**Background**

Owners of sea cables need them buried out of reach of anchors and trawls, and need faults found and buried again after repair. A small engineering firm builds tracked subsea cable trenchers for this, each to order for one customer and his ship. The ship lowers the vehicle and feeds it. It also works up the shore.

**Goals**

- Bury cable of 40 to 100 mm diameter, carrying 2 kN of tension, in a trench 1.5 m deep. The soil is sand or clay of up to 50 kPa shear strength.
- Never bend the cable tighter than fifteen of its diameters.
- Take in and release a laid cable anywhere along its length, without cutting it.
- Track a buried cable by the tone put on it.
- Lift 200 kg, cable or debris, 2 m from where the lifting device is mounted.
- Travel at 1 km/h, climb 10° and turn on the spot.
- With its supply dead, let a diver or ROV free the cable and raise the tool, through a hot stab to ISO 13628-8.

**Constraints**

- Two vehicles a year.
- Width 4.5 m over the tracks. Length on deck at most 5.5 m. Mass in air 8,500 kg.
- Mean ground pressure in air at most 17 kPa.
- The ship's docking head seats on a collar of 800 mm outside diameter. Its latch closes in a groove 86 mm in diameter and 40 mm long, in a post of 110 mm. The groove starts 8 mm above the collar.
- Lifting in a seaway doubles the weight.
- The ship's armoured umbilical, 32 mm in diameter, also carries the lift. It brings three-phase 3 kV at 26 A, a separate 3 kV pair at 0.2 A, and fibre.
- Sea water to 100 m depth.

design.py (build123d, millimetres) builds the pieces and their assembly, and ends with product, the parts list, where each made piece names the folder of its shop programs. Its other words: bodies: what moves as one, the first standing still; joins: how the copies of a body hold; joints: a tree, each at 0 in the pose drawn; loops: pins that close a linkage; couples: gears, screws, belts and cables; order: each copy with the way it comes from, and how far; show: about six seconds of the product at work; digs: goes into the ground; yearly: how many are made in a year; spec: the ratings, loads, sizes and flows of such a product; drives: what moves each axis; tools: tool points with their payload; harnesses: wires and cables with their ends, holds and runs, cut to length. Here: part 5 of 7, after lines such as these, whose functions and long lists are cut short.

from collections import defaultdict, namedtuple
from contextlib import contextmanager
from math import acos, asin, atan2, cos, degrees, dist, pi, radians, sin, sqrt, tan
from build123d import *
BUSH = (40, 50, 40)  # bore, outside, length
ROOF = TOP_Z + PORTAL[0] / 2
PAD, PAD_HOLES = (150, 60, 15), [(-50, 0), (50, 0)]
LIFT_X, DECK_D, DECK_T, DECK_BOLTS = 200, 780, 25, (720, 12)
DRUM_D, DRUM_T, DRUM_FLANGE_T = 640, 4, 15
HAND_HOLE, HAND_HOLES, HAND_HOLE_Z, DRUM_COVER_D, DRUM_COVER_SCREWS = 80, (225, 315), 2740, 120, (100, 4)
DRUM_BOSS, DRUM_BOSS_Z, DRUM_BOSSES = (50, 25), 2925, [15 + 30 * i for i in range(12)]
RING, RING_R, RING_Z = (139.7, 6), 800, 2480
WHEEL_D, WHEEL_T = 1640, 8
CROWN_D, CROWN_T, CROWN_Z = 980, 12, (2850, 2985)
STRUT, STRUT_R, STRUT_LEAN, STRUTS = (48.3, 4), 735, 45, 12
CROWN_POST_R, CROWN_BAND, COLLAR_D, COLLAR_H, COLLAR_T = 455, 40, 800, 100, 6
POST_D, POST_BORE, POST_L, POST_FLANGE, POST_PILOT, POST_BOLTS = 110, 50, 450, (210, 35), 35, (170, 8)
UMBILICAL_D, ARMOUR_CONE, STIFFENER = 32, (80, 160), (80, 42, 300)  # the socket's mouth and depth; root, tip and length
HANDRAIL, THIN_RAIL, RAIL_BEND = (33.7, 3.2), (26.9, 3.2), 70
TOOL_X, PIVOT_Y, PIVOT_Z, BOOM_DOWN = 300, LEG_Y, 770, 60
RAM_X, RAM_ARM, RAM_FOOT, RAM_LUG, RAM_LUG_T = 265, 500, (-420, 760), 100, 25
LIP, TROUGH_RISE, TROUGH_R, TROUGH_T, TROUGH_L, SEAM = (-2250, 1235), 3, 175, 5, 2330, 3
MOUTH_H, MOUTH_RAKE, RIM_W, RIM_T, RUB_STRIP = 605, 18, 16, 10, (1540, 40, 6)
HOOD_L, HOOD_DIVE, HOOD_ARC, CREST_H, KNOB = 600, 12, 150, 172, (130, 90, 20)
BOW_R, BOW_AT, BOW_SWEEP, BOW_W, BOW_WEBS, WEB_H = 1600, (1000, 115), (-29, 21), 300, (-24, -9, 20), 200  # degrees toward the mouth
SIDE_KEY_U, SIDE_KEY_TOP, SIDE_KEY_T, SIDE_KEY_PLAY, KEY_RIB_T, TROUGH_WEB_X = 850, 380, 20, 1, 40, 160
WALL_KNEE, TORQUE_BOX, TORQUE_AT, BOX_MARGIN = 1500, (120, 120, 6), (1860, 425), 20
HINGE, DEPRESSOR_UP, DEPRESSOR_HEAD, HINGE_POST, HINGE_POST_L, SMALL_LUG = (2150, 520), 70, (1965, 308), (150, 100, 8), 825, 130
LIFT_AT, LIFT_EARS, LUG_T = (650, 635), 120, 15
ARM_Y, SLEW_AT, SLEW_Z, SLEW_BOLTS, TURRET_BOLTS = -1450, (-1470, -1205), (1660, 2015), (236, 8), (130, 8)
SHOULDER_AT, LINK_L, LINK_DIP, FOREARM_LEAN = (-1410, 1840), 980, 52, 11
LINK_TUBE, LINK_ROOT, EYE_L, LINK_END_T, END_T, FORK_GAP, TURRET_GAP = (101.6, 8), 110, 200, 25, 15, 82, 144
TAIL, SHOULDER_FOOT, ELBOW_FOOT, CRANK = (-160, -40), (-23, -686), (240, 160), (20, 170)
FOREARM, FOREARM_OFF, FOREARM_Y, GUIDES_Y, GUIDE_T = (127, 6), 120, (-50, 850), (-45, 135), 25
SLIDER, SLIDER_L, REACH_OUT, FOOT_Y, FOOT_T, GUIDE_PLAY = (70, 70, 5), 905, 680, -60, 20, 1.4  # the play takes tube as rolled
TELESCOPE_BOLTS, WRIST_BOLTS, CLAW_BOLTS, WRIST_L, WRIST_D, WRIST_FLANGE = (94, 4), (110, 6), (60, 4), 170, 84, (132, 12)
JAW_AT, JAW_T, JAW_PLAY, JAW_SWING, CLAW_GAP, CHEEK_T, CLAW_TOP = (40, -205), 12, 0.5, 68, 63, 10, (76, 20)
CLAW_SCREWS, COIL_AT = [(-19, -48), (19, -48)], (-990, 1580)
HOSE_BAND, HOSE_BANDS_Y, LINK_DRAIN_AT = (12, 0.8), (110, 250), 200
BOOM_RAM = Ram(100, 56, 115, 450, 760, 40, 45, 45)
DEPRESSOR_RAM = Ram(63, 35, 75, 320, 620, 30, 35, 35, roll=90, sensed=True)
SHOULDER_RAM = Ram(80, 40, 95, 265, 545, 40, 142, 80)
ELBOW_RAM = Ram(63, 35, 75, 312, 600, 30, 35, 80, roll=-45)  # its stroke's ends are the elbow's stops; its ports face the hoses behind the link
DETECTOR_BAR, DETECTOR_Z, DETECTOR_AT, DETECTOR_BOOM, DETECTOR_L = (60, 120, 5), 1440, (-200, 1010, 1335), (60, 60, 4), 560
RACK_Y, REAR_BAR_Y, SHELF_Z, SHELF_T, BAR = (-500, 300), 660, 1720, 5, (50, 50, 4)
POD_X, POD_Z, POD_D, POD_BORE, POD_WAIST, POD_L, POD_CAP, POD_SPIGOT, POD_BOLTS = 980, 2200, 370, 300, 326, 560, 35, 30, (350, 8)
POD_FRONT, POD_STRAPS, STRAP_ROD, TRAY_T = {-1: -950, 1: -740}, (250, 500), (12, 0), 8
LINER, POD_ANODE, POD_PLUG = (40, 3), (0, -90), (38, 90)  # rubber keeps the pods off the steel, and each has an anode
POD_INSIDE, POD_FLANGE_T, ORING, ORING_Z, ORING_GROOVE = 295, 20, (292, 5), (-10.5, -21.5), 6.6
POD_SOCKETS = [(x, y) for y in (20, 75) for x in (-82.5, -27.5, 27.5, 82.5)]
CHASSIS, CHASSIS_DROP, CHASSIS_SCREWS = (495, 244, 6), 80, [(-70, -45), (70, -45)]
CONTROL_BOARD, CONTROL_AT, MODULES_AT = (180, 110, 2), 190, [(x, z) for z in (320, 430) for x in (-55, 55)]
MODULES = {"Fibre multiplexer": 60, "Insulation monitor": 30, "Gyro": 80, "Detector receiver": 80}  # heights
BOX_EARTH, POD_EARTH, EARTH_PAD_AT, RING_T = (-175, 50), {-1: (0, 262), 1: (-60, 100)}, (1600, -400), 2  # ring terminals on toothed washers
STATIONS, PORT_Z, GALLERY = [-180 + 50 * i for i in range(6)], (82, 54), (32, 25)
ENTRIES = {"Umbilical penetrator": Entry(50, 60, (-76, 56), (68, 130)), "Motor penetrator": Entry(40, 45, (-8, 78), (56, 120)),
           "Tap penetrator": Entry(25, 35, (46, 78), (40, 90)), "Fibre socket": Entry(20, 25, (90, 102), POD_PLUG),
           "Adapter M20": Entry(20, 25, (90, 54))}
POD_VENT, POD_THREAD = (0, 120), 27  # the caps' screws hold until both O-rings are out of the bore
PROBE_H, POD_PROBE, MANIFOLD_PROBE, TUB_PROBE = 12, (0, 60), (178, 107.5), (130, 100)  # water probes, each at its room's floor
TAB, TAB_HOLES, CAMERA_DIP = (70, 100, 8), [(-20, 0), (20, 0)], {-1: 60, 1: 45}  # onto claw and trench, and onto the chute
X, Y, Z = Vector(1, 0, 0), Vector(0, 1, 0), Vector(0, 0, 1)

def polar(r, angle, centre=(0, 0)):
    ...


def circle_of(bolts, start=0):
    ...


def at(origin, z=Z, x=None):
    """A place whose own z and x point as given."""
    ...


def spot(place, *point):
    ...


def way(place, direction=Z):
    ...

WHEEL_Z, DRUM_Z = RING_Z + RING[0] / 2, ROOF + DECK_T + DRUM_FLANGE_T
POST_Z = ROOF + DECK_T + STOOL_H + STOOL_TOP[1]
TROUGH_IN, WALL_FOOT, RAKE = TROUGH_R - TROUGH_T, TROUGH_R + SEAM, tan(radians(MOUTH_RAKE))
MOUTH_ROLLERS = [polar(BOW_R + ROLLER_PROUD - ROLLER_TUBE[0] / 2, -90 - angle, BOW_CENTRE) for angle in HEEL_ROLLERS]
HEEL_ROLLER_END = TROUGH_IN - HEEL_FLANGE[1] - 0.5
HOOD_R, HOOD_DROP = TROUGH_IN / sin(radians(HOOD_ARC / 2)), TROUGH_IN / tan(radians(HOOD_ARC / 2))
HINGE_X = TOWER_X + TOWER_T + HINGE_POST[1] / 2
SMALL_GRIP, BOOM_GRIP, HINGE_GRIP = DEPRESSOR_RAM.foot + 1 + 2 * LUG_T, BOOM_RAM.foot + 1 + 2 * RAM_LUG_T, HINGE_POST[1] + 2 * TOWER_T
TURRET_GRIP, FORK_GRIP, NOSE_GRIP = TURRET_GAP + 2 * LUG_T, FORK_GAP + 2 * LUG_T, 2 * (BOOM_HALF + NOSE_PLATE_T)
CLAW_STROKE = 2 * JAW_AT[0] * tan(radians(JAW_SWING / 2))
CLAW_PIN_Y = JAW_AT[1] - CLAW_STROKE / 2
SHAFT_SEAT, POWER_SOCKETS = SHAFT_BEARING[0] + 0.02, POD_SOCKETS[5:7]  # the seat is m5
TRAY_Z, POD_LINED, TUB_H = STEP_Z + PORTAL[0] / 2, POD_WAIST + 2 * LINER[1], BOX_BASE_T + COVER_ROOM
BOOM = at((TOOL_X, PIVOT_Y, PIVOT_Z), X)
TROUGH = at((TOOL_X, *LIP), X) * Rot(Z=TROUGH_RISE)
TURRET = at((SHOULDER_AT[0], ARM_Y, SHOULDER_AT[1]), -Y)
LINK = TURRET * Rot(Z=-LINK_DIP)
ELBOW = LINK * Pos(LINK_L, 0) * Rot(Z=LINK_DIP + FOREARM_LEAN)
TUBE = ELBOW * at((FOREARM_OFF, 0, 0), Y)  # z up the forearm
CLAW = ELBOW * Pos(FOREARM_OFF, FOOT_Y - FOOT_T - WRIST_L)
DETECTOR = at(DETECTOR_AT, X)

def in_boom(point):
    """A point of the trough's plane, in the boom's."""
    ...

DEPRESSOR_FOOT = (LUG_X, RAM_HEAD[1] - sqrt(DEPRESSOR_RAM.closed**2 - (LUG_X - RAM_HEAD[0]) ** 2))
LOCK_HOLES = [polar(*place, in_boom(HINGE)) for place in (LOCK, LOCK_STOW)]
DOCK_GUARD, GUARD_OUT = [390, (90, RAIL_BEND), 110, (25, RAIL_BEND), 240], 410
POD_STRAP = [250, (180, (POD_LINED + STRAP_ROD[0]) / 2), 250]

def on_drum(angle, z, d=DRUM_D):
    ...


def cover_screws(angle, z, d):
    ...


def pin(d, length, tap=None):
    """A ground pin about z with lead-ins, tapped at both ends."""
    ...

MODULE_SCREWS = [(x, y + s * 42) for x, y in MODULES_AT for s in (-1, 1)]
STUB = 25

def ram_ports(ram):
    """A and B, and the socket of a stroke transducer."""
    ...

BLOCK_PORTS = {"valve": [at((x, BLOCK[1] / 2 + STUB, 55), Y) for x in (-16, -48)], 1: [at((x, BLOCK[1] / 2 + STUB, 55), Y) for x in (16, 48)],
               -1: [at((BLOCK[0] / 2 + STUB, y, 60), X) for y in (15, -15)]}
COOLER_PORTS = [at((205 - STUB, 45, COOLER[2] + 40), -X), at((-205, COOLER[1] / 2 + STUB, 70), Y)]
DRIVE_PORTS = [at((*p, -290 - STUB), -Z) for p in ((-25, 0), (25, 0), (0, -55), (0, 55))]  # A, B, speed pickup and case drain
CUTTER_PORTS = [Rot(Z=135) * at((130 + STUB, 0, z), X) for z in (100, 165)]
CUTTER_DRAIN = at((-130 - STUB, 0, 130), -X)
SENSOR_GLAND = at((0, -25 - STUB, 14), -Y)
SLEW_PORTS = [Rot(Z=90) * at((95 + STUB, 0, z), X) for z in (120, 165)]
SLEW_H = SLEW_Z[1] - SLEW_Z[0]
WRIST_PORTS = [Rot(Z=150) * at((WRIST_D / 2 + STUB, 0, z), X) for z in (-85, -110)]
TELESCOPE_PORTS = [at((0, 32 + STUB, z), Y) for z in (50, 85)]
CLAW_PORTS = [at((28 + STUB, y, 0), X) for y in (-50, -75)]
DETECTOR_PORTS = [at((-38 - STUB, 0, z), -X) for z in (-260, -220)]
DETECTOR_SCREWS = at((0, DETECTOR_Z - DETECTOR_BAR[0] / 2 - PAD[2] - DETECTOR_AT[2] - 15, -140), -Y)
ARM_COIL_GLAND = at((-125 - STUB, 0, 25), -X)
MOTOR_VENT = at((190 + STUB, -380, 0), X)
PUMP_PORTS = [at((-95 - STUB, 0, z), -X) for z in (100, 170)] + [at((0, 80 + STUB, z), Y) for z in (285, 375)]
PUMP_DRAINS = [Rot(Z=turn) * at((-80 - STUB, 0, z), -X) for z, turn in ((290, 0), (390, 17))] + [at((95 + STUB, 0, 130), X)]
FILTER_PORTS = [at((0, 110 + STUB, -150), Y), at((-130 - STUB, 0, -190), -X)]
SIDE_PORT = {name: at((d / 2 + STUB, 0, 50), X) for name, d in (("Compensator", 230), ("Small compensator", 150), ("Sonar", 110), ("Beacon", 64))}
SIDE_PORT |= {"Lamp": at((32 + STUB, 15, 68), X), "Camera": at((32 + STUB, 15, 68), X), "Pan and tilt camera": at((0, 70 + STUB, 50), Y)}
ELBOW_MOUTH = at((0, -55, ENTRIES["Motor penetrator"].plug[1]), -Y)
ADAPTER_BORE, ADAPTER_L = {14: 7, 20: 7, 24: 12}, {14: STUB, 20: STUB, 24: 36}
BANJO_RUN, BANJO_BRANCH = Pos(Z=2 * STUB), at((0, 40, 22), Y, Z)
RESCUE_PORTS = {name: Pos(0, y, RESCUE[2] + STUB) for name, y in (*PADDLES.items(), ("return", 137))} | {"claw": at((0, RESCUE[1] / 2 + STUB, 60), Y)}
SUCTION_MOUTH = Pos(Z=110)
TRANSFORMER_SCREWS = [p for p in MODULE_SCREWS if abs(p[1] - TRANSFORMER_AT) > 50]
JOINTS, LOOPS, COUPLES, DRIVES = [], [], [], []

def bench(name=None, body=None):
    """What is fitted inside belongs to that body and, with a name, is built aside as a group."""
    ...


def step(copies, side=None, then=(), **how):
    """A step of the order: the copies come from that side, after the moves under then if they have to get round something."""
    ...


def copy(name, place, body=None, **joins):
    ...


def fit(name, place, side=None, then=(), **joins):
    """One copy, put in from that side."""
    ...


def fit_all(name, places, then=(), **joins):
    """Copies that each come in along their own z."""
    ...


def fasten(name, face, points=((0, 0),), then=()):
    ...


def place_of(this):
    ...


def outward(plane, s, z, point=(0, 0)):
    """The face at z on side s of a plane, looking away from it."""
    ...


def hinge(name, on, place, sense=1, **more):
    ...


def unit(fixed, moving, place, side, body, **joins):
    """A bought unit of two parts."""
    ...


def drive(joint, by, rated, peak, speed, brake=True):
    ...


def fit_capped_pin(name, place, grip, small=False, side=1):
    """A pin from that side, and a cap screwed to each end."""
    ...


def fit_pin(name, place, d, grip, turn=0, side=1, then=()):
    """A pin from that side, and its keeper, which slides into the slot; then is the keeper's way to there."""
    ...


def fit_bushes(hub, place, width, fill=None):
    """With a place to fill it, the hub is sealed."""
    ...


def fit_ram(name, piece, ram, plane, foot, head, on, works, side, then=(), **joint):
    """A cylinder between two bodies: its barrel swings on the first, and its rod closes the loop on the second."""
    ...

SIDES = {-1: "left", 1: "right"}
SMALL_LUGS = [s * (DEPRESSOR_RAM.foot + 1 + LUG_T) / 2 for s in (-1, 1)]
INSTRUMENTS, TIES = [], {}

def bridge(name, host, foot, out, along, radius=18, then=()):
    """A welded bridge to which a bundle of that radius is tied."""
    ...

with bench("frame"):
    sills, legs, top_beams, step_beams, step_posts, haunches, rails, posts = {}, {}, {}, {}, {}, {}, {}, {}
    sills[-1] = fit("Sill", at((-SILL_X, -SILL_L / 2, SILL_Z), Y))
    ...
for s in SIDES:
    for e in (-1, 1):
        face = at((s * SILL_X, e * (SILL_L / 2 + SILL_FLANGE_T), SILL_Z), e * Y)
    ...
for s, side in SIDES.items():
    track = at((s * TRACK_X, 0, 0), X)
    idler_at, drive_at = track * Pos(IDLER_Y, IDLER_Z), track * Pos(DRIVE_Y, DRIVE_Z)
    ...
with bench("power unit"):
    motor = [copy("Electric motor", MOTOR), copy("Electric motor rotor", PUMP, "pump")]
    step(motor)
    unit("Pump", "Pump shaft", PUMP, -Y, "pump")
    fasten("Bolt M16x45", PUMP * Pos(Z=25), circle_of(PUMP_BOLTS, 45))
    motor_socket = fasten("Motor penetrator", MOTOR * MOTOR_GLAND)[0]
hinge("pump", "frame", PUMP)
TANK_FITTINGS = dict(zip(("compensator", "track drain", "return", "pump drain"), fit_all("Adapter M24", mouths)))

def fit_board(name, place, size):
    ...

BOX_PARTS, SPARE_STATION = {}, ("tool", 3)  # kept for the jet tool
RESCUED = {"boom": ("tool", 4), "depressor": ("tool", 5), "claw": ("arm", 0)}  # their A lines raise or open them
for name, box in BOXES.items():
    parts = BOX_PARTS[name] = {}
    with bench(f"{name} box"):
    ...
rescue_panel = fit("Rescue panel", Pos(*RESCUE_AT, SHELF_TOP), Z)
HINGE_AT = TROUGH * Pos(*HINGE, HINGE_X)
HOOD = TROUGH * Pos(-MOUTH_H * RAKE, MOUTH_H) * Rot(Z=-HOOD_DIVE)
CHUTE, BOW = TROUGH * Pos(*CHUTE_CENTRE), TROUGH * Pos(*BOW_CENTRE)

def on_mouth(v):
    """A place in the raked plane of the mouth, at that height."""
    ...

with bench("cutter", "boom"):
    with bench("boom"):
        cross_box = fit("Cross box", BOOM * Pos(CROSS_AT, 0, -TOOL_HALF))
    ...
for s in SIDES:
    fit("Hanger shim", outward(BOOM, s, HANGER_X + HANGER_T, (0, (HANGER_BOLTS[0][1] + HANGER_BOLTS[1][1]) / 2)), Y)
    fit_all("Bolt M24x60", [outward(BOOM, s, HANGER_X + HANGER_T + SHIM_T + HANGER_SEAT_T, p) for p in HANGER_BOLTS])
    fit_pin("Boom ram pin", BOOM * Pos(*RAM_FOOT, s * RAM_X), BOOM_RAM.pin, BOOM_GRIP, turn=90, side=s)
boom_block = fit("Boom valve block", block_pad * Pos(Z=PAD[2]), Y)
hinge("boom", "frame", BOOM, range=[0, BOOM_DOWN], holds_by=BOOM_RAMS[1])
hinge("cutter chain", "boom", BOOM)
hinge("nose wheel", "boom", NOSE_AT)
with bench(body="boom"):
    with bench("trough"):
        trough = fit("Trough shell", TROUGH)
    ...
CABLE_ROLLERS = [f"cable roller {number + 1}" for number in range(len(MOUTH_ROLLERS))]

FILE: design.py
with bench("depressor", "depressor"):
    bow = fit("Depressor bow", BOW * Rot(Z=-90 - BOW_SWEEP[1]) * Pos(Z=-BOW_W / 2))
    webs = [fit("Bow web", BOW * Rot(Z=-angle) * at((0, TROUGH_T - BOW_R, 0), X), Z, weld=bow) for angle in BOW_WEBS]
    walls = [fit("Depressor wall", TROUGH * Pos(Z=s * (TROUGH_R - TROUGH_T / 2)), s * X, weld=webs) for s in SIDES]
    fit("Lift plate", TROUGH * at((*LIFT_AT, 0), X, -Z), Z, weld=walls)
    fit("Side key", TROUGH * at((SIDE_KEY_U, 0, 0), X, -Z), Z, weld=[bow, *walls])
    torque_box = fit("Torque box", TROUGH * Pos(*TORQUE_AT, -TROUGH_R), X, weld=walls)
    arms = [fit("Depressor arm", TROUGH * Pos(Z=HINGE_X + z), X, weld=torque_box) for z in SMALL_LUGS]
    hinge_boss = fit("Hinge boss", HINGE_AT, X, weld=arms)
    hood = fit("Hood", HOOD * at((0, -HOOD_DROP, 0), X) * Rot(Z=-HOOD_ARC / 2), Z, weld=walls)
    fit("Hood rib", HOOD * Pos(0, HOOD_R - HOOD_DROP), Z, weld=hood)
    gable = fit("Gable", HOOD * at((0, 0, 0), -X, Z), way(HOOD, -X), weld=hood)
    fit("Knob", HOOD * at((-RIM_T, CREST_H, 0), -X, Z), way(HOOD, -X), weld=gable)
    for s, wall in zip(SIDES, walls):
        fit("Rim strip", on_mouth((WALL_FOOT + MOUTH_H) / 2) * Pos(s * (TROUGH_IN + RIM_W / 2), 0), s * X, weld=wall)
        fit("Rub strip", outward(TROUGH, s, TROUGH_R, (WALL_KNEE - RUB_STRIP[0] / 2, WALL_FOOT + RUB_STRIP[1] / 2)), s * X, weld=wall)
    fit_bushes(hinge_boss, HINGE_AT, HINGE_POST[1] - 2)
    for name, centre in zip(CABLE_ROLLERS, MOUTH_ROLLERS):
        place = TROUGH * Pos(*centre)
        with bench(name):
            with bench(body=name):
                roller = fit("Cable roller", place)
                fit_all("Roller bush", [outward(place, s, HEEL_ROLLER_END) for s in SIDES], press=roller)
            fit("Cable roller axle", place, X)
        step([f"@{name}"], way(TROUGH, -X))
    fit_all("Screw M8x20", [outward(TROUGH, s, TROUGH_R, centre) for s in SIDES for centre in MOUTH_ROLLERS])
step(["@depressor"], way(TROUGH, -X))
foot, head = BOOM * Pos(*DEPRESSOR_FOOT, HINGE_X), TROUGH * Pos(*DEPRESSOR_HEAD, HINGE_X)
with bench(body="boom"):
    fit_pin("Hinge pin", BOOM * Pos(*in_boom(HINGE), HINGE_X), BUSH[0], HINGE_GRIP, turn=45)
    fasten("Bolt M24x130", BOOM * Pos(Z=HINGE_X + HINGE_GRIP / 2), LOCK_HOLES[1:])  # stowed; in the other hole it locks the depressor open
    across = X.cross(head.position - foot.position).normalized()
    depressor_ram = fit_ram("depressor", "Depressor", DEPRESSOR_RAM, TROUGH, foot.position, head.position, "boom", "depressor", across, [X * 150])
    fit_pin("Ram pin", foot, DEPRESSOR_RAM.pin, SMALL_GRIP, turn=90)
with bench(body="depressor"):
    fit_pin("Ram pin", head, DEPRESSOR_RAM.pin, SMALL_GRIP, turn=180)
# With the boom up it opens by 20 only, which leaves a gap of 240: the controller knows both angles, and keeps it off the tank.
hinge("depressor", "boom", HINGE_AT, -1, range=[0, DEPRESSOR_UP], after={"boom": BOOM_DOWN})
drive("depressor", depressor_ram, 5400, 7800, 3)  # at 120 bar, 26 kN of pull or 37 kN of push on 210 or more: 3 kN on the cable
for name, centre in zip(CABLE_ROLLERS, MOUTH_ROLLERS):
    hinge(name, "depressor", TROUGH * Pos(*centre))

# The arm, from its base out
SLEW = at((*SLEW_AT, SLEW_Z[0]))
slew_unit = unit("Slew case", "Slew output", SLEW, Z, "slew")
fasten("Bolt M12x35", SLEW * Pos(Z=20), circle_of(SLEW_BOLTS, 22.5), [Z * 400])
with bench("turret", "slew"):
    turret_top = fit("Turret top", SLEW * Pos(Z=SLEW_H))
    for s in SIDES:
        fit("Turret cheek", TURRET * Pos(Z=s * (TURRET_GAP + LUG_T) / 2), -Z, weld=turret_top)
    bridge("turret", turret_top, spot(SLEW, *polar(135, -30), SLEW_H + 25), Z, X, 22)
step(["@turret"], Z)
with bench(body="slew"):
    fasten("Bolt M16x45", SLEW * Pos(Z=SLEW_H + 25), circle_of(TURRET_BOLTS))
hinge("slew", "frame", SLEW, -1, range=[-20, 120])
drive("slew", slew_unit, 3000, 3000, 10)

ARM_COIL = at((COIL_AT[0], ARM_Y - LINK_TUBE[0] / 2, COIL_AT[1]), -Y)
with bench("upper link", "shoulder"):
    link = fit("Link tube", LINK * at((LINK_ROOT + LINK_END_T, 0, 0), X))
    link_root = fit("Link root", LINK * at((LINK_ROOT, 0, 0), X), way(LINK, -X), weld=link)
    forks = [fit("Shoulder fork", LINK * Pos(Z=s * (FORK_GAP + LUG_T) / 2), way(LINK, -X), weld=link_root) for s in (-1, 1)]
    shoulder_boss = fit("Shoulder boss", LINK, -Y, weld=forks)
    link_end = fit("Link end", LINK * at((LINK_L - EYE_L - LINK_END_T, 0, 0), X), way(LINK, X), weld=link)
    eye = fit("Elbow eye", LINK * Pos(LINK_L, 0) * Rot(Z=-90), way(LINK, X), weld=link_end)
    for z in SMALL_LUGS:
        fit("Link lug", LINK * Pos(*ELBOW_FOOT, z), way(LINK, Y), weld=link)
    fit("Coil bracket", ARM_COIL, -Y, weld=link)
    bridge("link", link, spot(LINK, 690, 0, -LINK_TUBE[0] / 2), Y, way(LINK, X), 22)
    fit_bushes(shoulder_boss, LINK, TURRET_GAP - 2)
    fit_bushes(eye, ELBOW, FORK_GAP - 2)
    fit("Arm coil", ARM_COIL * Pos(Z=10), -Y)
    fasten("Screw M8x20", ARM_COIL * Rot(X=180), TAB_HOLES)
step(["@upper link"], X)
hinge("shoulder", "slew", LINK, range=[-5, 95])
foot, head = TURRET * Pos(*SHOULDER_FOOT), LINK * Pos(*TAIL)
with bench(body="slew"):
    fit_pin("Turret pin", TURRET, BUSH[0], TURRET_GRIP, turn=-90)
    shoulder_ram = fit_ram("shoulder", "Shoulder", SHOULDER_RAM, TURRET * Rot(X=180), foot.position, head.position, "slew", "shoulder", -X)
    fit_pin("Turret pin", foot, BUSH[0], TURRET_GRIP, turn=180)
with bench(body="shoulder"):
    fit_pin("Fork pin", head, BUSH[0], FORK_GRIP, turn=90, then=[way(LINK, -Y) * 300])
drive("shoulder", shoulder_ram, 8000, 10600, 10)  # 75 kN of pull or 100 kN of push on 106 or more

FOOT = TUBE * Pos(Z=FOOT_Y - FOOT_T)
TELESCOPE = TUBE * Pos(Z=FOREARM_Y[1] + END_T)
JAWS = {"near right jaw": (1, 1), "far right jaw": (1, -1), "near left jaw": (-1, 2), "far left jaw": (-1, -2)}  # side, and layer from the rod's tang


def jaw_place(s, layer):
    return CLAW * at((s * JAW_AT[0], JAW_AT[1], layer * (JAW_T + JAW_PLAY)), s * Z, s * X)


with bench("forearm", "elbow"):
    forearm = fit("Forearm tube", TUBE * Pos(Z=FOREARM_Y[0]))
    for z in (660, 720):
        fit("Stow collar", TUBE * Pos(Z=z), way(TUBE), weld=forearm)
    fit("Forearm top", TUBE * Pos(Z=FOREARM_Y[1]), way(TUBE), weld=forearm)
    for s in (-1, 1):
        fit("Forearm lug", ELBOW * Pos(Z=s * (FORK_GAP + LUG_T) / 2), way(ELBOW, -X), weld=forearm)
    bridge("forearm", forearm, spot(TUBE, 0, FOREARM[0] / 2, 330), Y, way(TUBE), 20)
    step([copy("Hose band", TUBE * Pos(Z=z) * Rot(Z=-45), clamp=forearm) for z in HOSE_BANDS_Y], in_place="wound")
    for z in reversed(GUIDES_Y):
        fit("Slide guide", TUBE * Pos(Z=z), -way(TUBE))
        fit_all("Screw M8x25", [TUBE * at((0, s * FOREARM[0] / 2, z + GUIDE_T / 2), s * Y) for s in (-1, 1)])
    with bench("slider", "telescope"):
        slider_foot = fit("Slider foot", FOOT)
        fit("Slider", TUBE * Pos(Z=FOOT_Y), way(TUBE), weld=slider_foot)
        horn = fit("Hose horn", TUBE * at((75, 0, FOOT_Y + BAR[0] / 2), X), way(TUBE), weld=slider_foot)
        bridge("horn", horn, spot(TUBE, 195, BAR[0] / 2, FOOT_Y + 30), Y, way(TUBE), 16)
    step(["@slider"], -way(TUBE))
    telescope_unit = unit("Telescope barrel", "Telescope rod", TELESCOPE, way(TUBE), "telescope")
    fasten("Screw M8x25", TELESCOPE * Pos(Z=12), circle_of(TELESCOPE_BOLTS, 45))
    with bench(body="telescope"):
        wrist_unit = unit("Wrist case", "Wrist output", FOOT, -way(TUBE), "wrist")
        fasten("Screw M12x30", FOOT * at((0, 0, -WRIST_FLANGE[1]), -Z), circle_of(WRIST_BOLTS))
    with bench(body="wrist"):
        with bench("claw head"):
            claw_top = fit("Claw top", CLAW * at((0, 0, 0), -Y))
            for s in (-1, 1):
                fit("Claw cheek", CLAW * Pos(Z=s * (CLAW_GAP + CHEEK_T) / 2), way(CLAW) * s, weld=claw_top)
        step(["@claw head"], -way(TUBE))
        fasten("Screw M12x40", CLAW * at((0, -CLAW_TOP[1], 0), -Y), circle_of(CLAW_BOLTS, 45))
        with bench("jaws"):
            claw_unit = unit("Claw barrel", "Claw rod", CLAW, None, "claw")
            fit("Claw cross pin", CLAW * Pos(0, CLAW_PIN_Y), -Y, body="claw")
            for name, (s, layer) in JAWS.items():
                fit("Jaw", jaw_place(s, layer), way(CLAW) * layer / abs(layer), body=name)
        step(["@jaws"], -way(TUBE))
        fit_all("Screw M8x20", [outward(CLAW, s, CLAW_GAP / 2 + CHEEK_T, p) for s in SIDES for p in CLAW_SCREWS])
        for s in SIDES:
            for layer in range(-2, 3):
                if (s, layer) not in JAWS.values():
                    fit("Jaw spacer", jaw_place(s, layer) * Pos(Z=-JAW_T / 2), way(CLAW, X) * s)
            fit_capped_pin("Jaw pin", jaw_place(s, 0), CLAW_GAP + 2 * CHEEK_T, small=True)
foot, head = LINK * Pos(*ELBOW_FOOT), ELBOW * Pos(*CRANK)
elbow_ram = fit_ram("elbow", "Elbow", ELBOW_RAM, LINK, foot.position, head.position, "shoulder", "elbow", way(LINK, Y))
step(["@forearm"], way(ELBOW, X))
hinge("elbow", "shoulder", ELBOW, -1, range=[0, 130])
with bench(body="elbow"):
    fit_pin("Fork pin", ELBOW, BUSH[0], FORK_GRIP, turn=90)
    fit_pin("Crank pin", head, ELBOW_RAM.pin, FORK_GRIP)
with bench(body="shoulder"):
    fit_pin("Ram pin", foot, ELBOW_RAM.pin, SMALL_GRIP)
drive("elbow", elbow_ram, 4000, 4200, 10)  # 62 kN of push on 68 or more
JOINTS.append({"name": "telescope", "type": "slide", "on": "elbow", "moves": "telescope", "at": TUBE.position, "axis": -way(TUBE), "range": [0, REACH_OUT]})
drive("telescope", telescope_unit, 15000, 25000, 100)
hinge("wrist", "telescope", FOOT, range=[-90, 90])
drive("wrist", wrist_unit, 300, 300, 20)
JOINTS.append({"name": "claw", "type": "slide", "on": "wrist", "moves": "claw", "at": spot(CLAW, 0, -100), "axis": way(TUBE), "range": [0, CLAW_STROKE]})
drive("claw", claw_unit, 18800, 25000, 18)
for name, (s, layer) in JAWS.items():
    pivot = jaw_place(s, layer)
    cross_pin = spot(pivot, -JAW_AT[0], -CLAW_STROKE / 2)
    hinge(name, "wrist", pivot, -1, range=[0, JAW_SWING])
    LOOPS.append({"between": [name, "claw"], "type": "slot", "at": cross_pin, "axis": way(CLAW), "along": (cross_pin - pivot.position).normalized()})

# The detector boom
detector_unit = unit("Detector case", "Detector output", DETECTOR, -Z, "detector")
fasten("Screw M10x25", DETECTOR * DETECTOR_SCREWS, PAD_HOLES)
boom_top = Vector(DETECTOR_AT) + Vector(10 + DETECTOR_BOOM[0] / 2, 0, -55)
SEARCH_COIL = at(boom_top - Z * (DETECTOR_L + 8))
with bench("detector boom", "detector"):
    crank = fit("Detector crank", DETECTOR)
    detector_boom = fit("Detector boom", at(boom_top, -Z), X, weld=crank)
    fit("Detector foot", SEARCH_COIL, -Z, weld=detector_boom)
    bridge("detector boom", detector_boom, boom_top + Y * DETECTOR_BOOM[1] / 2 - Z * 250, Y, Z, 6)
    fit("Search coil", SEARCH_COIL, -Z)
    fasten("Screw M8x20", SEARCH_COIL * Pos(Z=8), [(0, -55), (0, 55)])
step(["@detector boom"], Y)
with bench(body="detector"):
    fasten("Bolt M10x25", DETECTOR * Pos(Z=10), circle_of((50, 4), 45))
hinge("detector", "frame", DETECTOR, range=[0, 90])
drive("detector", detector_unit, 1000, 1000, 5)

# The pressure vessels: electronics on the left, transformer on the right
PODS, CIRCUITS = {}, ("lamps", "acoustics", "bus", "supply", "cameras", "fibre", "sensors", "arm coil")
for s, side in SIDES.items():
    middle = at((s * POD_X, POD_FRONT[s] + POD_CAP + POD_L / 2, POD_Z), Y, -X)
    parts = PODS[s] = {}
    with bench(f"{side} pod"):
        pod_tube = fit("Pod tube", middle)
        step([copy("Pod liner", at((s * POD_X, POD_FRONT[s] + y - LINER[0] / 2, POD_Z), Y, Z), glue=pod_tube) for y in POD_STRAPS], in_place="wound")
        for e, name in ((-1, "Pod cap"), (1, "Power cap" if s > 0 else "Control cap")):
            face = outward(middle, e, POD_L / 2)
            with bench(f"{side} {name.lower()}"):
                fit(name, face)
                for z in ORING_Z:
                    fit("O-ring", face * Pos(Z=z), -way(face))
                if e > 0:
                    outside = face * Pos(Z=POD_CAP)
                    kinds = ["Pod socket"] if s > 0 else ["Pod fibre socket" if circuit == "fibre" else "Pod socket" for circuit in CIRCUITS]
                    parts["sockets"] = [fit(kind, outside * Pos(*p), Y) for kind, p in zip(kinds, POWER_SOCKETS if s > 0 else POD_SOCKETS)]
                    fasten("Pod vent", outside, [POD_VENT])
                    fasten("Anode", outside * Pos(*POD_ANODE))
                    fasten("Bolt M10x20", outside * Pos(*POD_ANODE, 10), PAD_HOLES)
                    shelf = face * at((0, -CHASSIS_DROP, -POD_SPIGOT), Y)
                    fit("Chassis", shelf, -Y)
                    fasten("Screw M8x20", face * at((0, 0, -POD_SPIGOT - CHASSIS[2]), -Z, -X), CHASSIS_SCREWS)
                    parts["shelf"] = shelf = shelf * Pos(Z=CHASSIS[2])
                    parts["earth"] = fasten("Screw M6x8", shelf * Pos(*POD_EARTH[s], RING_T))[0]
                    parts["probe"] = fasten("Pod probe", shelf, [POD_PROBE])[0]
                    if s > 0:
                        parts["sockets"] += fasten("Pod penetrator", outside, POWER_SOCKETS[1:])
                        fit("Transformer", shelf, Z)
                    else:
                        parts["board"] = fit_board("Control board", shelf * Pos(0, CONTROL_AT), CONTROL_BOARD)
                        for module, centre in zip(MODULES, MODULES_AT):
                            fit(module, shelf * Pos(*centre), Z)
                    parts["last"] = fasten("Screw M4x8", shelf * Pos(Z=3), TRANSFORMER_SCREWS if s > 0 else MODULE_SCREWS)[-1]
            step([f"@{side} {name.lower()}"], way(face))
            under = face * at((0, 0, -POD_FLANGE_T), -Z)
            for point in circle_of(POD_BOLTS, 22.5):
                fasten("Screw M8x45", under, [point], [way(under, point)])
    step([f"@{side} pod"], Z)
    for y in POD_STRAPS:
        fit("Pod strap", at((s * POD_X + POD_STRAP[1][1], POD_FRONT[s] + y, POD_Z - POD_STRAP[0]), -Y, Z), Z)
        fasten("Nut", at((s * POD_X, POD_FRONT[s] + y, TRAY_Z), -Z), [(k * POD_STRAP[1][1], 0) for k in (-1, 1)], [Z * -100, Y * 200])

# The docking frame
DOCK = Pos(LIFT_X, 0)
with bench("docking frame"):
    drum = fit("Drum", DOCK * Pos(Z=DRUM_Z), Z, weld=fit("Drum flange", DOCK * Pos(Z=ROOF + DECK_T)))
    with bench("docking ring"):
        ring_wheel = fit("Ring wheel", DOCK * Pos(Z=WHEEL_Z), weld=drum)
        half = fit("Ring half", DOCK * Pos(0, -RING_R, RING_Z), -Z, weld=ring_wheel)
        fit("Ring half", DOCK * Rot(Z=180) * Pos(0, -RING_R, RING_Z), -Z, weld=[ring_wheel, half])
    step(["@docking ring"], Z)
    rise = Vector(-sin(radians(STRUT_LEAN)), 0, cos(radians(STRUT_LEAN)))
    spokes = [DOCK * Rot(Z=360 * i / STRUTS) for i in range(STRUTS)]
    struts = [copy("Strut", spoke * at((STRUT_R, 0, WHEEL_Z + WHEEL_T), rise, Y.cross(rise)), weld=ring_wheel) for spoke in spokes]
    step(struts, Z)
    crown = fit("Crown flange", DOCK * Pos(Z=CROWN_Z[0]), Z, weld=[drum, *struts])
    drum_bosses = fit_all("Drum boss", [DOCK * on_drum(angle, DRUM_BOSS_Z) for angle in DRUM_BOSSES], weld=drum)
    crown_posts = fit_all("Crown post", [spoke * Pos(CROWN_POST_R, 0, CROWN_Z[0] + CROWN_T) for spoke in spokes], weld=crown)
    top = fit("Crown flange", DOCK * Pos(Z=CROWN_Z[1]), Z, weld=[drum, *crown_posts])
    fit("Crown band", DOCK * Pos(Z=CROWN_Z[1] + CROWN_T - CROWN_BAND), Z, weld=top)
    fit("Entry collar", DOCK * Pos(Z=CROWN_Z[1] + CROWN_T), Z, weld=top)
    for s in SIDES:
        start = CROWN_D / 2 + GUARD_OUT + THIN_RAIL[0] / 2 - DOCK_GUARD[0] - RAIL_BEND
        guard_rail = fit("Guard rail", DOCK * at((s * CROWN_D / 2, 0, CROWN_Z[0] + CROWN_T / 2), s * X), s * X, weld=crown)
        fit("Dock guard", DOCK * at((s * start, 0, CROWN_Z[1] + CROWN_T + THIN_RAIL[0] / 2), s * Y, s * X), s * X, weld=[top, guard_rail])
step(["@docking frame"], Z)
for point in circle_of(DECK_BOLTS, 15):
    fasten("Bolt M16x35", DOCK * Pos(Z=DRUM_Z), [point], [Z * 300, Vector(point) * 2])
fit_all("Bolt M16x20", [place_of(boss) * Pos(Z=DRUM_BOSS[1]) for boss in drum_bosses])  # they blank spare fixing points
for angle in HAND_HOLES:
    out = Vector(polar(1, angle))
    fit("Drum cover", DOCK * Rot(Z=angle) * Pos(Z=HAND_HOLE_Z), out)
    fit_all("Screw M6x8", [DOCK * face for face in cover_screws(angle, HAND_HOLE_Z, DRUM_D + 2 * DRUM_T)])

# The umbilical is threaded through stiffener and post, potted on a bench with the socket's mouth up, and proof-loaded.
# Its plug is moulded on after that, and goes down through stool and deck; the bolts take the lift and the armour's torque.
with bench("termination"):
    lift_post = fit("Lift post", DOCK * Pos(Z=POST_Z))
    stiffener = fit("Bend stiffener", DOCK * Pos(Z=POST_Z + POST_L), Z, glue=lift_post)
    armour_cone = copy("Armour cone", DOCK * Pos(Z=POST_Z - POST_PILOT), glue=lift_post)
    step([armour_cone], in_place="poured")
step(["@termination"], Z)
post_bolts = fasten("Bolt M16x60", DOCK * Pos(Z=POST_Z + POST_FLANGE[1]), circle_of(POST_BOLTS))

# Compensators, lamps and sensors
for name, place, out, then in INSTRUMENTS:
    fit(name, place * Pos(Z=TAB[2]), out, then)
    fasten("Screw M8x20", place * Rot(X=180), TAB_HOLES, [Z * 150, Y * (700 if place.position.Y > 0 else -700)] if then else ())

# These plugs are moulded onto their cables, and only their sleeves turn. Where a circuit has several, each jacket is bonded on its own.
TOOL_BOX, ARM_BOX, TERMINATION = (BOX_PARTS[name] for name in ("tool", "arm", "termination"))
SOCKETS = {circuit: (socket, "Fibre plug" if circuit == "fibre" else "Pod plug") for circuit, socket in zip(CIRCUITS, PODS[-1]["sockets"])}
SOCKETS |= {"24 V": (PODS[1]["sockets"][0], "Pod plug"), "3 kV": (PODS[1]["sockets"][1], "Tap plug"), "motor": (motor_socket, "Motor plug"),
            "feeder": (TERMINATION["Motor penetrator"], "Elbow plug"), "3 kV tap": (TERMINATION["Tap penetrator"], "Tap plug"),
            "splice": (TERMINATION["Fibre socket"], "Fibre plug"), "umbilical": (TERMINATION["Umbilical penetrator"], "Umbilical plug")}
PLUGS = {circuit: fasten(plug, place_of(socket), then=[Y * -250, X * 800] if circuit == "motor" else ())[0]
         for circuit, (socket, plug) in SOCKETS.items()}

# ---------------------------------------------------------------- hoses and cables
# Supply rails
#   3 kV three-phase, 26 A (L1 L2 L3): the ship's motor contactor, umbilical, termination box, pump motor. The stop button on the
#     ship's console opens that contactor: the pump stops, and the brakes and load-holding valves close.
#   3 kV single-phase, 0.2 A (I1 I2): the ship's instrument transformer and its own contactor, a pair of its own in the umbilical, two
#     1 A fuses, the vehicle's transformer. It is on before the pump starts, and stays on after a stop.
#   24 V, 18 A at most, fused 20 A: transformer rectifier to the control board, whose fuses give 10 A to the valve bus, 6.3 A to the
#     lamps, and 2 A each to the cameras, the acoustics, the sensors and the modules. Each driver board has a 5 A fuse of its own.
#     Each board makes its own 5 V, 0.5 A. The umbilical's earth is bonded to termination box, frame, motor and power pod.
#   200 bar: the pump's closed loop to the cutter motor; its second stage to the tool manifold, and through it to the arm manifold.
#     The cases of the cutter motor and the right track motor drain through the pump's, and with the loop's flushing oil through the
#     cooler to the tank; the left one's goes straight there.
#   Earth faults: the monitor in the control pod measures from the 24 V rail to the pod's hull; the ship's watches the 3 kV line.
# Drivers and inputs
#   Tracks, detector boom, boom and depressor: five valves of the tool box. Both boom rams hang on one valve, and each has its
#     load-holding valve on its barrel. The spring brakes lift on the track motors' pressure. The boom's angle sensor and the stroke
#     transducer in the depressor's ram, which give the depth of burial, go to the tool box's driver board.
#   Slew, shoulder, elbow, telescope, wrist and claw: the six valves of the arm box; the pilot steers them by camera. Each solenoid
#     takes 0.8 A from a switch of its box's driver board, through the valve loom; the bus cable reaches both boards.
#     The two boards are alike: each reads its box's water probe and compensator, and the arm's also the stroke of the tank's.
#   Leaks and levels: the control board reads the water probes of both pods and the termination box (by the signal pairs of the 24 V
#     cable and the deck fibre), and the compensators of motor and termination box. Water or a low level trips the motor contactor.
#   Cutter: the two coils of the pump's swash control, ahead and astern, 0.8 A from the control board through the sensor cables,
#     which also bring in the loop's pressure, the oil's temperature, both tracks' speed pickups and the search coil.
#   Video and data: multiplexer, deck fibre with an optical plug at each end, fibre tray in the termination box, the umbilical's fibre.
HARNESSES = []
BUS = ["BUS_24V", "GND", "BUS_A", "BUS_B"]
VALVE_NETS = [net for number in range(1, len(STATIONS) + 1) for net in ("+24V", f"A{number}", f"B{number}")]
POLES = {"L1": "brown", "L2": "black", "L3": "grey", "PE": "green-yellow", "I1": "red 1.5 mm2", "I2": "white 1.5 mm2"}
DRIVER_PLUGS = {"J1": (-5, -70), "J2": (-36, 40), "J3": (5, -24), "J4": (-5, 85)}
LOOP_NETS = [net for signal in ("ANGLE", "STROKE", "LEVEL") for net in ("SENSOR_24V", signal)]
CONTROL_PLUGS = {"J1": ("Supply", (68, -42), ["GND", "+24V"]), "J2": ("Bus", (41, -42), BUS),
                 "J3": ("Lamps", (-41, -42), ["LAMP_24V", "LAMPS1", "LAMPS2", "LAMPS3"]), "J4": ("Cameras", (-68, -42), ["CAMERA_24V", "GND"]),
                 "J5": ("Acoustics", (-16, -42), ["SONAR_24V", *BUS[1:]]),
                 "J6": ("Sensors", (12, -42), ["SENSOR_24V", "GND", "LEFT", "RIGHT", "PRESSURE", "OIL_TEMP", "SWASH_A", "SWASH_B",
                                               "MOTOR_LEVEL", "BOX_LEVEL"]),
                 "J7": ("Fibre multiplexer", (-66, 42), ["MODULE_24V", "GND", "UP", "DOWN"]),
                 "J8": ("Insulation monitor", (66, 42), ["MODULE_24V", *BUS[1:]]), "J9": ("Gyro", (-30, 42), ["MODULE_24V", *BUS[1:]]),
                 "J10": ("Detector receiver", (30, 42), ["MODULE_24V", *BUS[1:]]), "J11": ("Probe", (-82, -20), ["POD_LEAK", "GND"]),
                 "J12": ("Supply", (82, -28), ["POWER_LEAK", "GND"]), "J13": ("Fibre", (-31, -29), ["BOX_LEAK", "GND"])}
HOSE_D = {5: 10, 6: 13, 10: 17, 19: 28, 25: 38, 32: 44}
PLUG_L = {"M12": 40, "M17": 52, "M23": 64, "LC": 34, "BNC": 28, "JST": 3, "ring": 11}


class Harness:
    """Hoses or cables that are laid together. Each free length is that of a fair curve through the points named."""

    def __init__(self, name, after=None):
        self.listed = {"name": name, "ends": {}, "holds": {}, "runs": [], "wires": [], "cables": []} | ({"after": after} if after else {})
        self.stations = {}
        HARNESSES.append(self.listed)

    def end(self, name, on, port=Pos(Z=STUB), by="fitting", **more):
        """A port, gland or socket, given in the coordinates of the copy that has it."""
        if on.startswith("Adapter M24"):
            port = Pos(0, 2.5, ADAPTER_L[24])  # the hose is eccentric to it
        mouth = place_of(on) * port
        self.listed["ends"][name] = {"on": on, "by": by, "at": mouth.position, "out": way(mouth), "row": way(mouth, X), **more}
        self.stations[name] = spot(mouth, 0, 0, PLUG_L.get(by.split()[0], 0)), way(mouth)
        return name

    def earth(self, name, screw, d, out):
        """A ring terminal under a screw of its own, on bare metal."""
        face = place_of(screw) * Pos(Z=-RING_T)
        return self.end(name, screw, place_of(screw).inverse() * at(face.position, out, way(face)), f"ring M{d}")

    def plug(self, ref, board, place, height=12):
        self.listed["ends"][ref] = {"board": board, "ref": ref, "keyed": "by its label and length"}
        self.stations[ref] = spot(place_of(board), *place, height), way(place_of(board))
        return ref

    def sea_plug(self, circuit, **more):
        socket, kind = SOCKETS[circuit]
        entry = {"Umbilical plug": "Umbilical penetrator", "Motor plug": "Motor penetrator", "Tap plug": "Tap penetrator"}.get(kind, "Fibre socket")
        mouth = ELBOW_MOUTH if kind == "Elbow plug" else Pos(Z=ENTRIES[entry].plug[1])
        return self.end(circuit, socket, mouth, "mould", drawn=PLUGS[circuit], keyed="each by an insert of its own", **more)

    def probe(self, probe):
        return self.end("probe", probe, Pos(Z=PROBE_H), "JST XH 2", keyed="by its label and length")

    def hold(self, name, **hold):
        self.listed["holds"][name], self.stations[name] = hold, (hold["at"], hold["along"])
        return name

    def run(self, *via, frame=Pos(), slack=0.01, **more):
        names = [i for i, item in enumerate(via) if isinstance(item, str)]
        for i in names:
            if via[i] not in self.stations:
                self.hold(via[i], **TIES[via[i]])
        points = [self.stations[item][0] if isinstance(item, str) else spot(frame, *item) for item in via]
        laid = [via[0]]
        for i, j in zip(names, names[1:]):
            leave, meet = self.heading(via[i], points[i + 1]), -self.heading(via[j], points[j - 1])
            length = Edge.make_spline(points[i:j + 1], [leave, meet]).length
            laid += [round(length + slack * (length + 100)), *points[i + 1:j], via[j]]
        self.listed["runs"].append({"via": laid, **more})

    def heading(self, name, toward):
        point, along = self.stations[name]
        return along if name in self.listed["ends"] or along.dot(toward - point) > 0 else -along

    def hose(self, bore, a, b):
        self.listed["cables"].append({"kind": f"black hydraulic hose DN{bore}", "colour": "black", "d": HOSE_D[bore], "from": a, "to": b})

    def cable(self, kind, d, a, b, amps=0):
        self.listed["cables"].append({"kind": kind, "d": d, "from": a, "to": b, "amps": amps})

    def wires(self, a, b, nets, size, amps, first=1, onto=1):
        for pin, (net, colour) in enumerate(zip(nets, ("brown", "blue", "white", "green", "yellow", "grey", "pink", "violet"))):
            colour = "red" if "24V" in net else "black" if net == "GND" else colour
            self.listed["wires"].append([net, f"{a}.{pin + first}", f"{b}.{pin + onto}", f"{size} PTFE {colour}", amps[min(pin, len(amps) - 1)]])

    def cores(self, a, b, nets, amps):
        """Sleeved 3.6 kV cores, from their poles of the terminal block; the instrument pair is always 1.5 mm2."""
        section = 6 if "L1" in nets else 1.5
        cores = [[net, str(list(POLES).index(net) + 1), str(pin), POLES[net], {"L": amps, "I": 0.2, "P": 0}[net[0]]] for pin, net in enumerate(nets, 1)]
        self.listed["cables"].append({"kind": f"{len(nets)}x{section} silicone cable 3.6 kV", "d": {3: 11, 4: 17, 6: 19}[len(nets)], "from": a, "to": b,
                                      "cores": cores})

    def pair(self, bore, box, station, out, unit, ports, back):
        """The A and B hoses of a valve: out leads from the box to a tie, back from a tie to the unit's ports."""
        for k, line in enumerate("AB"):
            fitting = BOX_PARTS[box]["work"][station][k]
            a = self.end(f"valve {station + 1} {line}", fitting, BANJO_RUN if fitting.startswith("Shuttle") else Pos(Z=STUB))
            b = self.end(f"{unit} {line}", unit, ports[k])
            beside = lambda via, shift: [item if isinstance(item, str) else Vector(item) + shift * (k - 0.5) for item in via]
            self.run(a, *beside(out, Z * (PORT_Z[1] - PORT_Z[0])))
            self.run(*beside(back, way(place_of(unit), ports[1].position - ports[0].position)), b)
            self.hose(bore, a, b)


def single_hose(name, bore, a, b, *points):
    line = Harness(name)
    line.run(line.end("a", *a), *points, line.end("b", *b))
    line.hose(bore, "a", "b")


# Hydraulic power. Return, drain and cooler lines are textile-braid hose, EN 854 2TE, which bends to 110 in DN19.
single_hose("Suction hose", 32, ["Suction valve-1", SUCTION_MOUTH], ["Pump-1", PUMP_PORTS[3]], (620, -520, 1970), (740, -440, 1680), (950, -380, 1565), (1200, -352, 1545))
single_hose("Pressure hose", 19, ["Pump-1", PUMP_PORTS[2]], [TOOL_BOX["supply"][1]], (1380, -170, 1530), (1450, 20, 1610), (1463, 150, 1715))
single_hose("Return hose", 19, [TOOL_BOX["supply"][0]], ["Filter-1", FILTER_PORTS[0]], (1505, 150, 1715), (1540, 0, 1610), (1610, -350, 1565))
single_hose("Filter hose", 19, ["Filter-1", FILTER_PORTS[1]], [TANK_FITTINGS["return"]], (1250, -745, 1500), (950, -675, 1520), (730, -650, 1730), (560, -637, 2010))
single_hose("Cutter hose A", 25, ["Pump-1", PUMP_PORTS[0]], ["Cutter motor case-1", CUTTER_PORTS[1]], (950, -10, 1280), (800, 300, 1230))
single_hose("Cutter hose B", 25, ["Pump-1", PUMP_PORTS[1]], ["Cutter motor case-1", CUTTER_PORTS[0]], (910, -70, 1280), (740, 280, 1230))
single_hose("Cutter drain", 10, ["Pump-1", PUMP_DRAINS[0]], ["Cutter motor case-1", CUTTER_DRAIN], (930, -250, 1220), (810, 40, 960), (745, 440, 740))
single_hose("Pump drain", 19, ["Pump-1", PUMP_DRAINS[1]], ["Oil cooler-1", COOLER_PORTS[0]], (1050, -295, 1165), (992, -130, 1146))
single_hose("Cooler hose", 19, ["Oil cooler-1", COOLER_PORTS[1]], [TANK_FITTINGS["pump drain"]],
            (825, -400, 1170), "near post", (820, -560, 1860), (600, -600, 2100))
lines = Harness("Arm supply hoses")
for k, (line, port) in enumerate((("P", Pos(Z=STUB)), ("T", BANJO_RUN))):
    lines.run(lines.end(f"tool {line}", TOOL_BOX["supply"][3 - k], port), (1370 + 25 * k, 1060 + 25 * k, 1800), (1000, 1090 + 34 * k, 1900), "supply 550")
    lines.run("supply rail", lines.end(f"arm {line}", ARM_BOX["supply"][1 - k]))
    lines.hose(19, f"tool {line}", f"arm {line}")
lines.run("supply 550", "supply 50", (-190, 850, 1780), (-260, 450, 1660), (-560, 20, 1720), "supply rail")

# The rescue lines; the claw's crosses with the arm's supply.
SHUTTLES = {name: [BOX_PARTS[box]["work"][station][0], BANJO_BRANCH] for name, (box, station) in RESCUED.items()}
lines.run(lines.end("panel", rescue_panel, RESCUE_PORTS["claw"]), (1620, 1120, 1830), (1000, 1155, 1915), "supply 550")
lines.run("supply rail", (-1115, -135, 1800), (-1215, -250, 1835), (-1400, -240, 1865), lines.end("claw", *SHUTTLES["claw"], exit=X))
lines.hose(6, "panel", "claw")
for name, y in (("depressor", 505), ("boom", 570)):
    single_hose(f"{name.title()} rescue hose", 6, [rescue_panel, RESCUE_PORTS[name]], SHUTTLES[name], (1660, y + 10, 2020), (1420, y - 20, 2025))
single_hose("Rescue return hose", 6, [rescue_panel, RESCUE_PORTS["return"]], [TOOL_BOX["supply"][2], BANJO_BRANCH], (1640, 797, 2000))

# Oil compensation
single_hose("Motor compensation", 5, ["Compensator-1", SIDE_PORT["Compensator"]], ["Electric motor-1", MOTOR_VENT],
            (1310, -570, 1230), (1450, -380, 1090), (1650, -60, 1180))
breather = Harness("Tank compensation")  # the rods' 5 l/min lose 0.05 bar in it; an elbow turns it down at the tank
breather.run(breather.end("a", "Compensator-2", SIDE_PORT["Compensator"]), (-950, -620, 1370), (-730, -570, 1680),
             breather.end("b", TANK_FITTINGS["compensator"], exit=-Z))
breather.hose(19, "a", "b")
single_hose("Termination compensation", 5, ["Small compensator-1", SIDE_PORT["Small compensator"]], [TERMINATION["Adapter M20"]],
            (1170, -550, 1625), (1175, -330, 1660), (1230, -225, 1780))
single_hose("Arm box compensation", 5, ["Small compensator-2", SIDE_PORT["Small compensator"]], [ARM_BOX["vent"]],
            (-1187, -605, 1975), (-1130, -480, 1850), (-1085, -100, 1865))
single_hose("Tool box compensation", 5, ["Small compensator-3", SIDE_PORT["Small compensator"]], [TOOL_BOX["vent"]],
            (1580, 360, 1620), (1690, 210, 1620), (1760, 150, 1720), (1700, 110, 1860), (1585, 185, 1890))

# Tracks and tools
lines = Harness("Right track hoses")
lines.pair(10, "tool", 0, [(1200, 790, 1800), (1150, 950, 1790), (1070, 1020, 1670), "right leg 1500"], "Final drive case-2", DRIVE_PORTS,
           ["right leg 850", (1070, 1110, 725), (1160, 1320, 620), (1280, 1480, 430)])
lines.run("right leg 1500", "right leg 850")
lines.run("right leg 850", (1055, 1100, 710), (1140, 1320, 630), (1270, 1480, 480), lines.end("drain", "Final drive case-2", DRIVE_PORTS[3]))
lines.run("right leg 1500", (1120, 990, 1620), (1400, 860, 1610), "rear bar", (1600, 200, 1560), (1570, -70, 1330), lines.end("pump", "Pump-1", PUMP_DRAINS[2]))
lines.hose(6, "drain", "pump")
lines = Harness("Left track and detector hoses")
lines.pair(10, "tool", 1, ["cross rail"], "Final drive case-1", DRIVE_PORTS, ["left leg 850", (-785, 930, 620), (-745, 1230, 470), (-1050, 1470, 410)])
lines.pair(6, "tool", 2, ["cross rail"], "Detector case-1", DETECTOR_PORTS, ["tie bar -400", (-570, 755, 1780), (-510, 770, 1440)])
lines.run("cross rail", (790, 690, 1840), "tie bar 550", "tie bar -400", (-690, 830, 1770), "left leg 1500", "left leg 850", cover="ties")
lines.run("left leg 850", (-785, 930, 600), (-745, 1230, 430), (-1050, 1470, 355), lines.end("drain", "Final drive case-1", DRIVE_PORTS[3]))
lines.run("left leg 1500", (-810, 780, 1650), (-900, 560, 1670), "drain rail", (-900, -450, 1740), (-765, -630, 1990), lines.end("tank", TANK_FITTINGS["track drain"]))
lines.hose(6, "drain", "tank")
lines = Harness("Boom hoses")
lines.pair(10, "tool", 4, ["boom rail"], boom_block, BLOCK_PORTS["valve"], ["boom rail", (830, 600, 1760), (770, 900, 1600)])
lines = Harness("Left boom ram hoses")
for k, line in enumerate("AB"):  # both rams' hoses pass between the plates of their brackets
    single_hose(f"Right boom ram hose {line}", 10, [boom_block, BLOCK_PORTS[1][k]], [BOOM_RAMS[1][0], ram_ports(BOOM_RAM)[k]],
                (670 - 15 * k, 1020, 1440 - 40 * k), (570, 890, 1450 - 40 * k), (TOOL_X + RAM_X, 700, 1420 - 45 * k))
    lines.run(lines.end(f"block {line}", boom_block, BLOCK_PORTS[-1][k]), "tool beam 440")
    lines.run("tool beam 200", (95, 1045 - 15 * k, 1270), (45, 940, 1400 - 35 * k), (TOOL_X - RAM_X, 700, 1420 - 45 * k),
              lines.end(f"ram {line}", BOOM_RAMS[-1][0], ram_ports(BOOM_RAM)[k]))
    lines.hose(10, f"block {line}", f"ram {line}")
lines.run("tool beam 440", "tool beam 200")
lines = Harness("Depressor hoses")
lines.pair(6, "tool", 5, [(1200, 400, 1800), (1200, 215, 1720), (1170, 196, 1560), "post"], depressor_ram[0], ram_ports(DEPRESSOR_RAM),
           ["hinge post", (715, 40, 975), (760, -50, 1110)])
lines.run("post", (915, 260, 1480), (900, 580, 1300), "leg front", (830, 610, 790), (720, 400, 830), "hinge post", cover="spiral")
for name, socket, sensor, port, via in [("angle", 1, "Angle sensor-1", SENSOR_GLAND, [(660, 95, 1010), (640, 150, 1140)]),
                                        ("stroke", 2, depressor_ram[0], ram_ports(DEPRESSOR_RAM)[2], [(715, 30, 980), (785, -70, 1150)])]:
    lines.run(lines.end(f"box {name}", TOOL_BOX["sockets"][socket], by="M12 4"), (1340 + 20 * socket, 170 - 30 * socket, 1860),
              (1210, 160, 1720), (1165, 200 - 20 * socket, 1555), "post")
    lines.run("hinge post", *via, lines.end(name, sensor, port, "M12 4"))
    lines.cable("screened subsea flex cable 2x0.5", 7, f"box {name}", name, 0.02)

# The arm
lines = Harness("Arm hoses")
for station, (piece, ports, back) in enumerate([
        (claw_unit[0], CLAW_PORTS, ["horn", spot(TUBE, 270, 70, -260), spot(TUBE, 180, 15, -345)]),
        (wrist_unit[0], WRIST_PORTS, ["horn", spot(TUBE, 90, 135, -190), spot(TUBE, -105, 125, -175)]),
        (telescope_unit[0], TELESCOPE_PORTS, ["forearm", spot(TUBE, -20, 225, 800)]),
        (slew_unit[0], SLEW_PORTS[::-1], ["arm shelf"]),
        (elbow_ram[0], ram_ports(ELBOW_RAM), ["link", (-830, -1300, 1290), (-785, -1255, 1480), (-915, -1295, 1670)]),
        (shoulder_ram[0], ram_ports(SHOULDER_RAM), ["pedestal", (-1370, -1010, 1200), (-1290, -1200, 1030), (-1210, -1390, 1160)])]):
    lines.pair(6, "arm", station, ["arm shelf"], piece, ports, back)
lines.run("arm shelf", (-1420, -830, 1770), "pedestal")
lines.run("arm shelf", "stanchion", (-1490, -1000, 2050), (-1485, -1180, 2100), "turret", (-1165, -1280, 1990), (-1105, -1305, 1560), "link",
          (-850, -1330, 1110), (-720, -1327, 1180), "forearm", spot(TUBE, 115, 150, 790), spot(TUBE, 250, 110, 460), "horn", cover="ties")
lines.run(lines.sea_plug("arm coil"), (-1170, -180, 2240), (-1370, -270, 1960), "arm shelf")
lines.run("link", (-975, -1370, 1200), (-1080, -1450, 1250), (-1230, -1510, 1470), lines.end("coil", "Arm coil-1", ARM_COIL_GLAND, "M12 4"))
lines.cable("screened subsea flex cable", 7, "arm coil", "coil")

# The vehicle hangs on the umbilical's armour, which ends in the resin cone; cores and fibre go on in their inner jacket.
umbilical = Harness("Umbilical", stiffener)
umbilical.hold("cone", by=armour_cone, at=spot(place_of(armour_cone), 0, 0, 5), along=Z, after=armour_cone)
for tie in ("dropper", "umbilical rail"):
    umbilical.hold(tie, **TIES[tie], after=post_bolts[-1])
umbilical.run(umbilical.end("ship", lift_post, at((0, 0, 800), -Z), "open"), "cone", (LIFT_X, 0, DRUM_Z), (290, 0, 2070), "dropper",
              "umbilical rail", umbilical.sea_plug("umbilical", after=PLUGS["umbilical"], fitted_in_place=True), slack=0.002)
del umbilical.listed["ends"]["ship"]["on"]
umbilical.cable("armoured umbilical cable 3.3 kV with instrument pair and optical core", UMBILICAL_D, "ship", "umbilical", 26)
feeder = Harness("Motor cable")
feeder.run(feeder.sea_plug("feeder"), (1280, -40, 1565), feeder.sea_plug("motor"))
feeder.cable("subsea power cable 3.3 kV", 22, "feeder", "motor", 26)

# The deck harness fans out from the control pod.
loom = Harness("Deck harness")
for circuit in CIRCUITS[:7]:
    loom.run(loom.sea_plug(circuit), "left rail 200", cover="ties")
loom.run("right rail 280", loom.sea_plug("24 V"))
loom.run("left rail 200", "left rail 560", (-945, 790, 2200), (-795, 885, 2352), "top beam -560", "top beam -100", "top beam 350", (700, 880, 2290), (950, 720, 2110),
         "right rail 520", "right rail 280", cover="ties")
loom.run("left rail 200", (-1050, 275, 2030), (-1130, 150, 2005), (-1175, -330, 1870), "left hoop")
loom.run("left rail 200", (-890, 300, 2050), (-815, 130, 2200), (-760, -90, 2335), "top rail", (-660, -720, 2360), "front beam")
loom.run("left rail 560", (-900, 680, 2020), (-815, 730, 1800), "left pickup 1500", "left pickup 850")
loom.run("top beam -560", (-460, 990, 2300), (-520, 1010, 1800), (-490, 1010, 1570), "detector bar")
loom.run("top beam 350", (640, 975, 2250), (960, 985, 1800), "right pickup 1500", "right pickup 850")
loom.run("right rail 520", (1020, 420, 2055), (1150, 365, 2050), "far hoop")
loom.run("right rail 280", (1180, 40, 1950), (1270, -310, 1860), "right hoop")
loom.run("right rail 280", (895, 60, 1985), (925, -120, 1875), "right level rail", (985, -510, 1785), (950, -590, 1640), "right level post")
loom.run("right rail 280", loom.sea_plug("3 kV"))
loom.run("right rail 280", (1090, 60, 1990), (1160, -140, 1860), loom.sea_plug("3 kV tap"))
loom.run("right rail 280", (1075, 40, 1970), (1150, -185, 1870), loom.sea_plug("splice"))
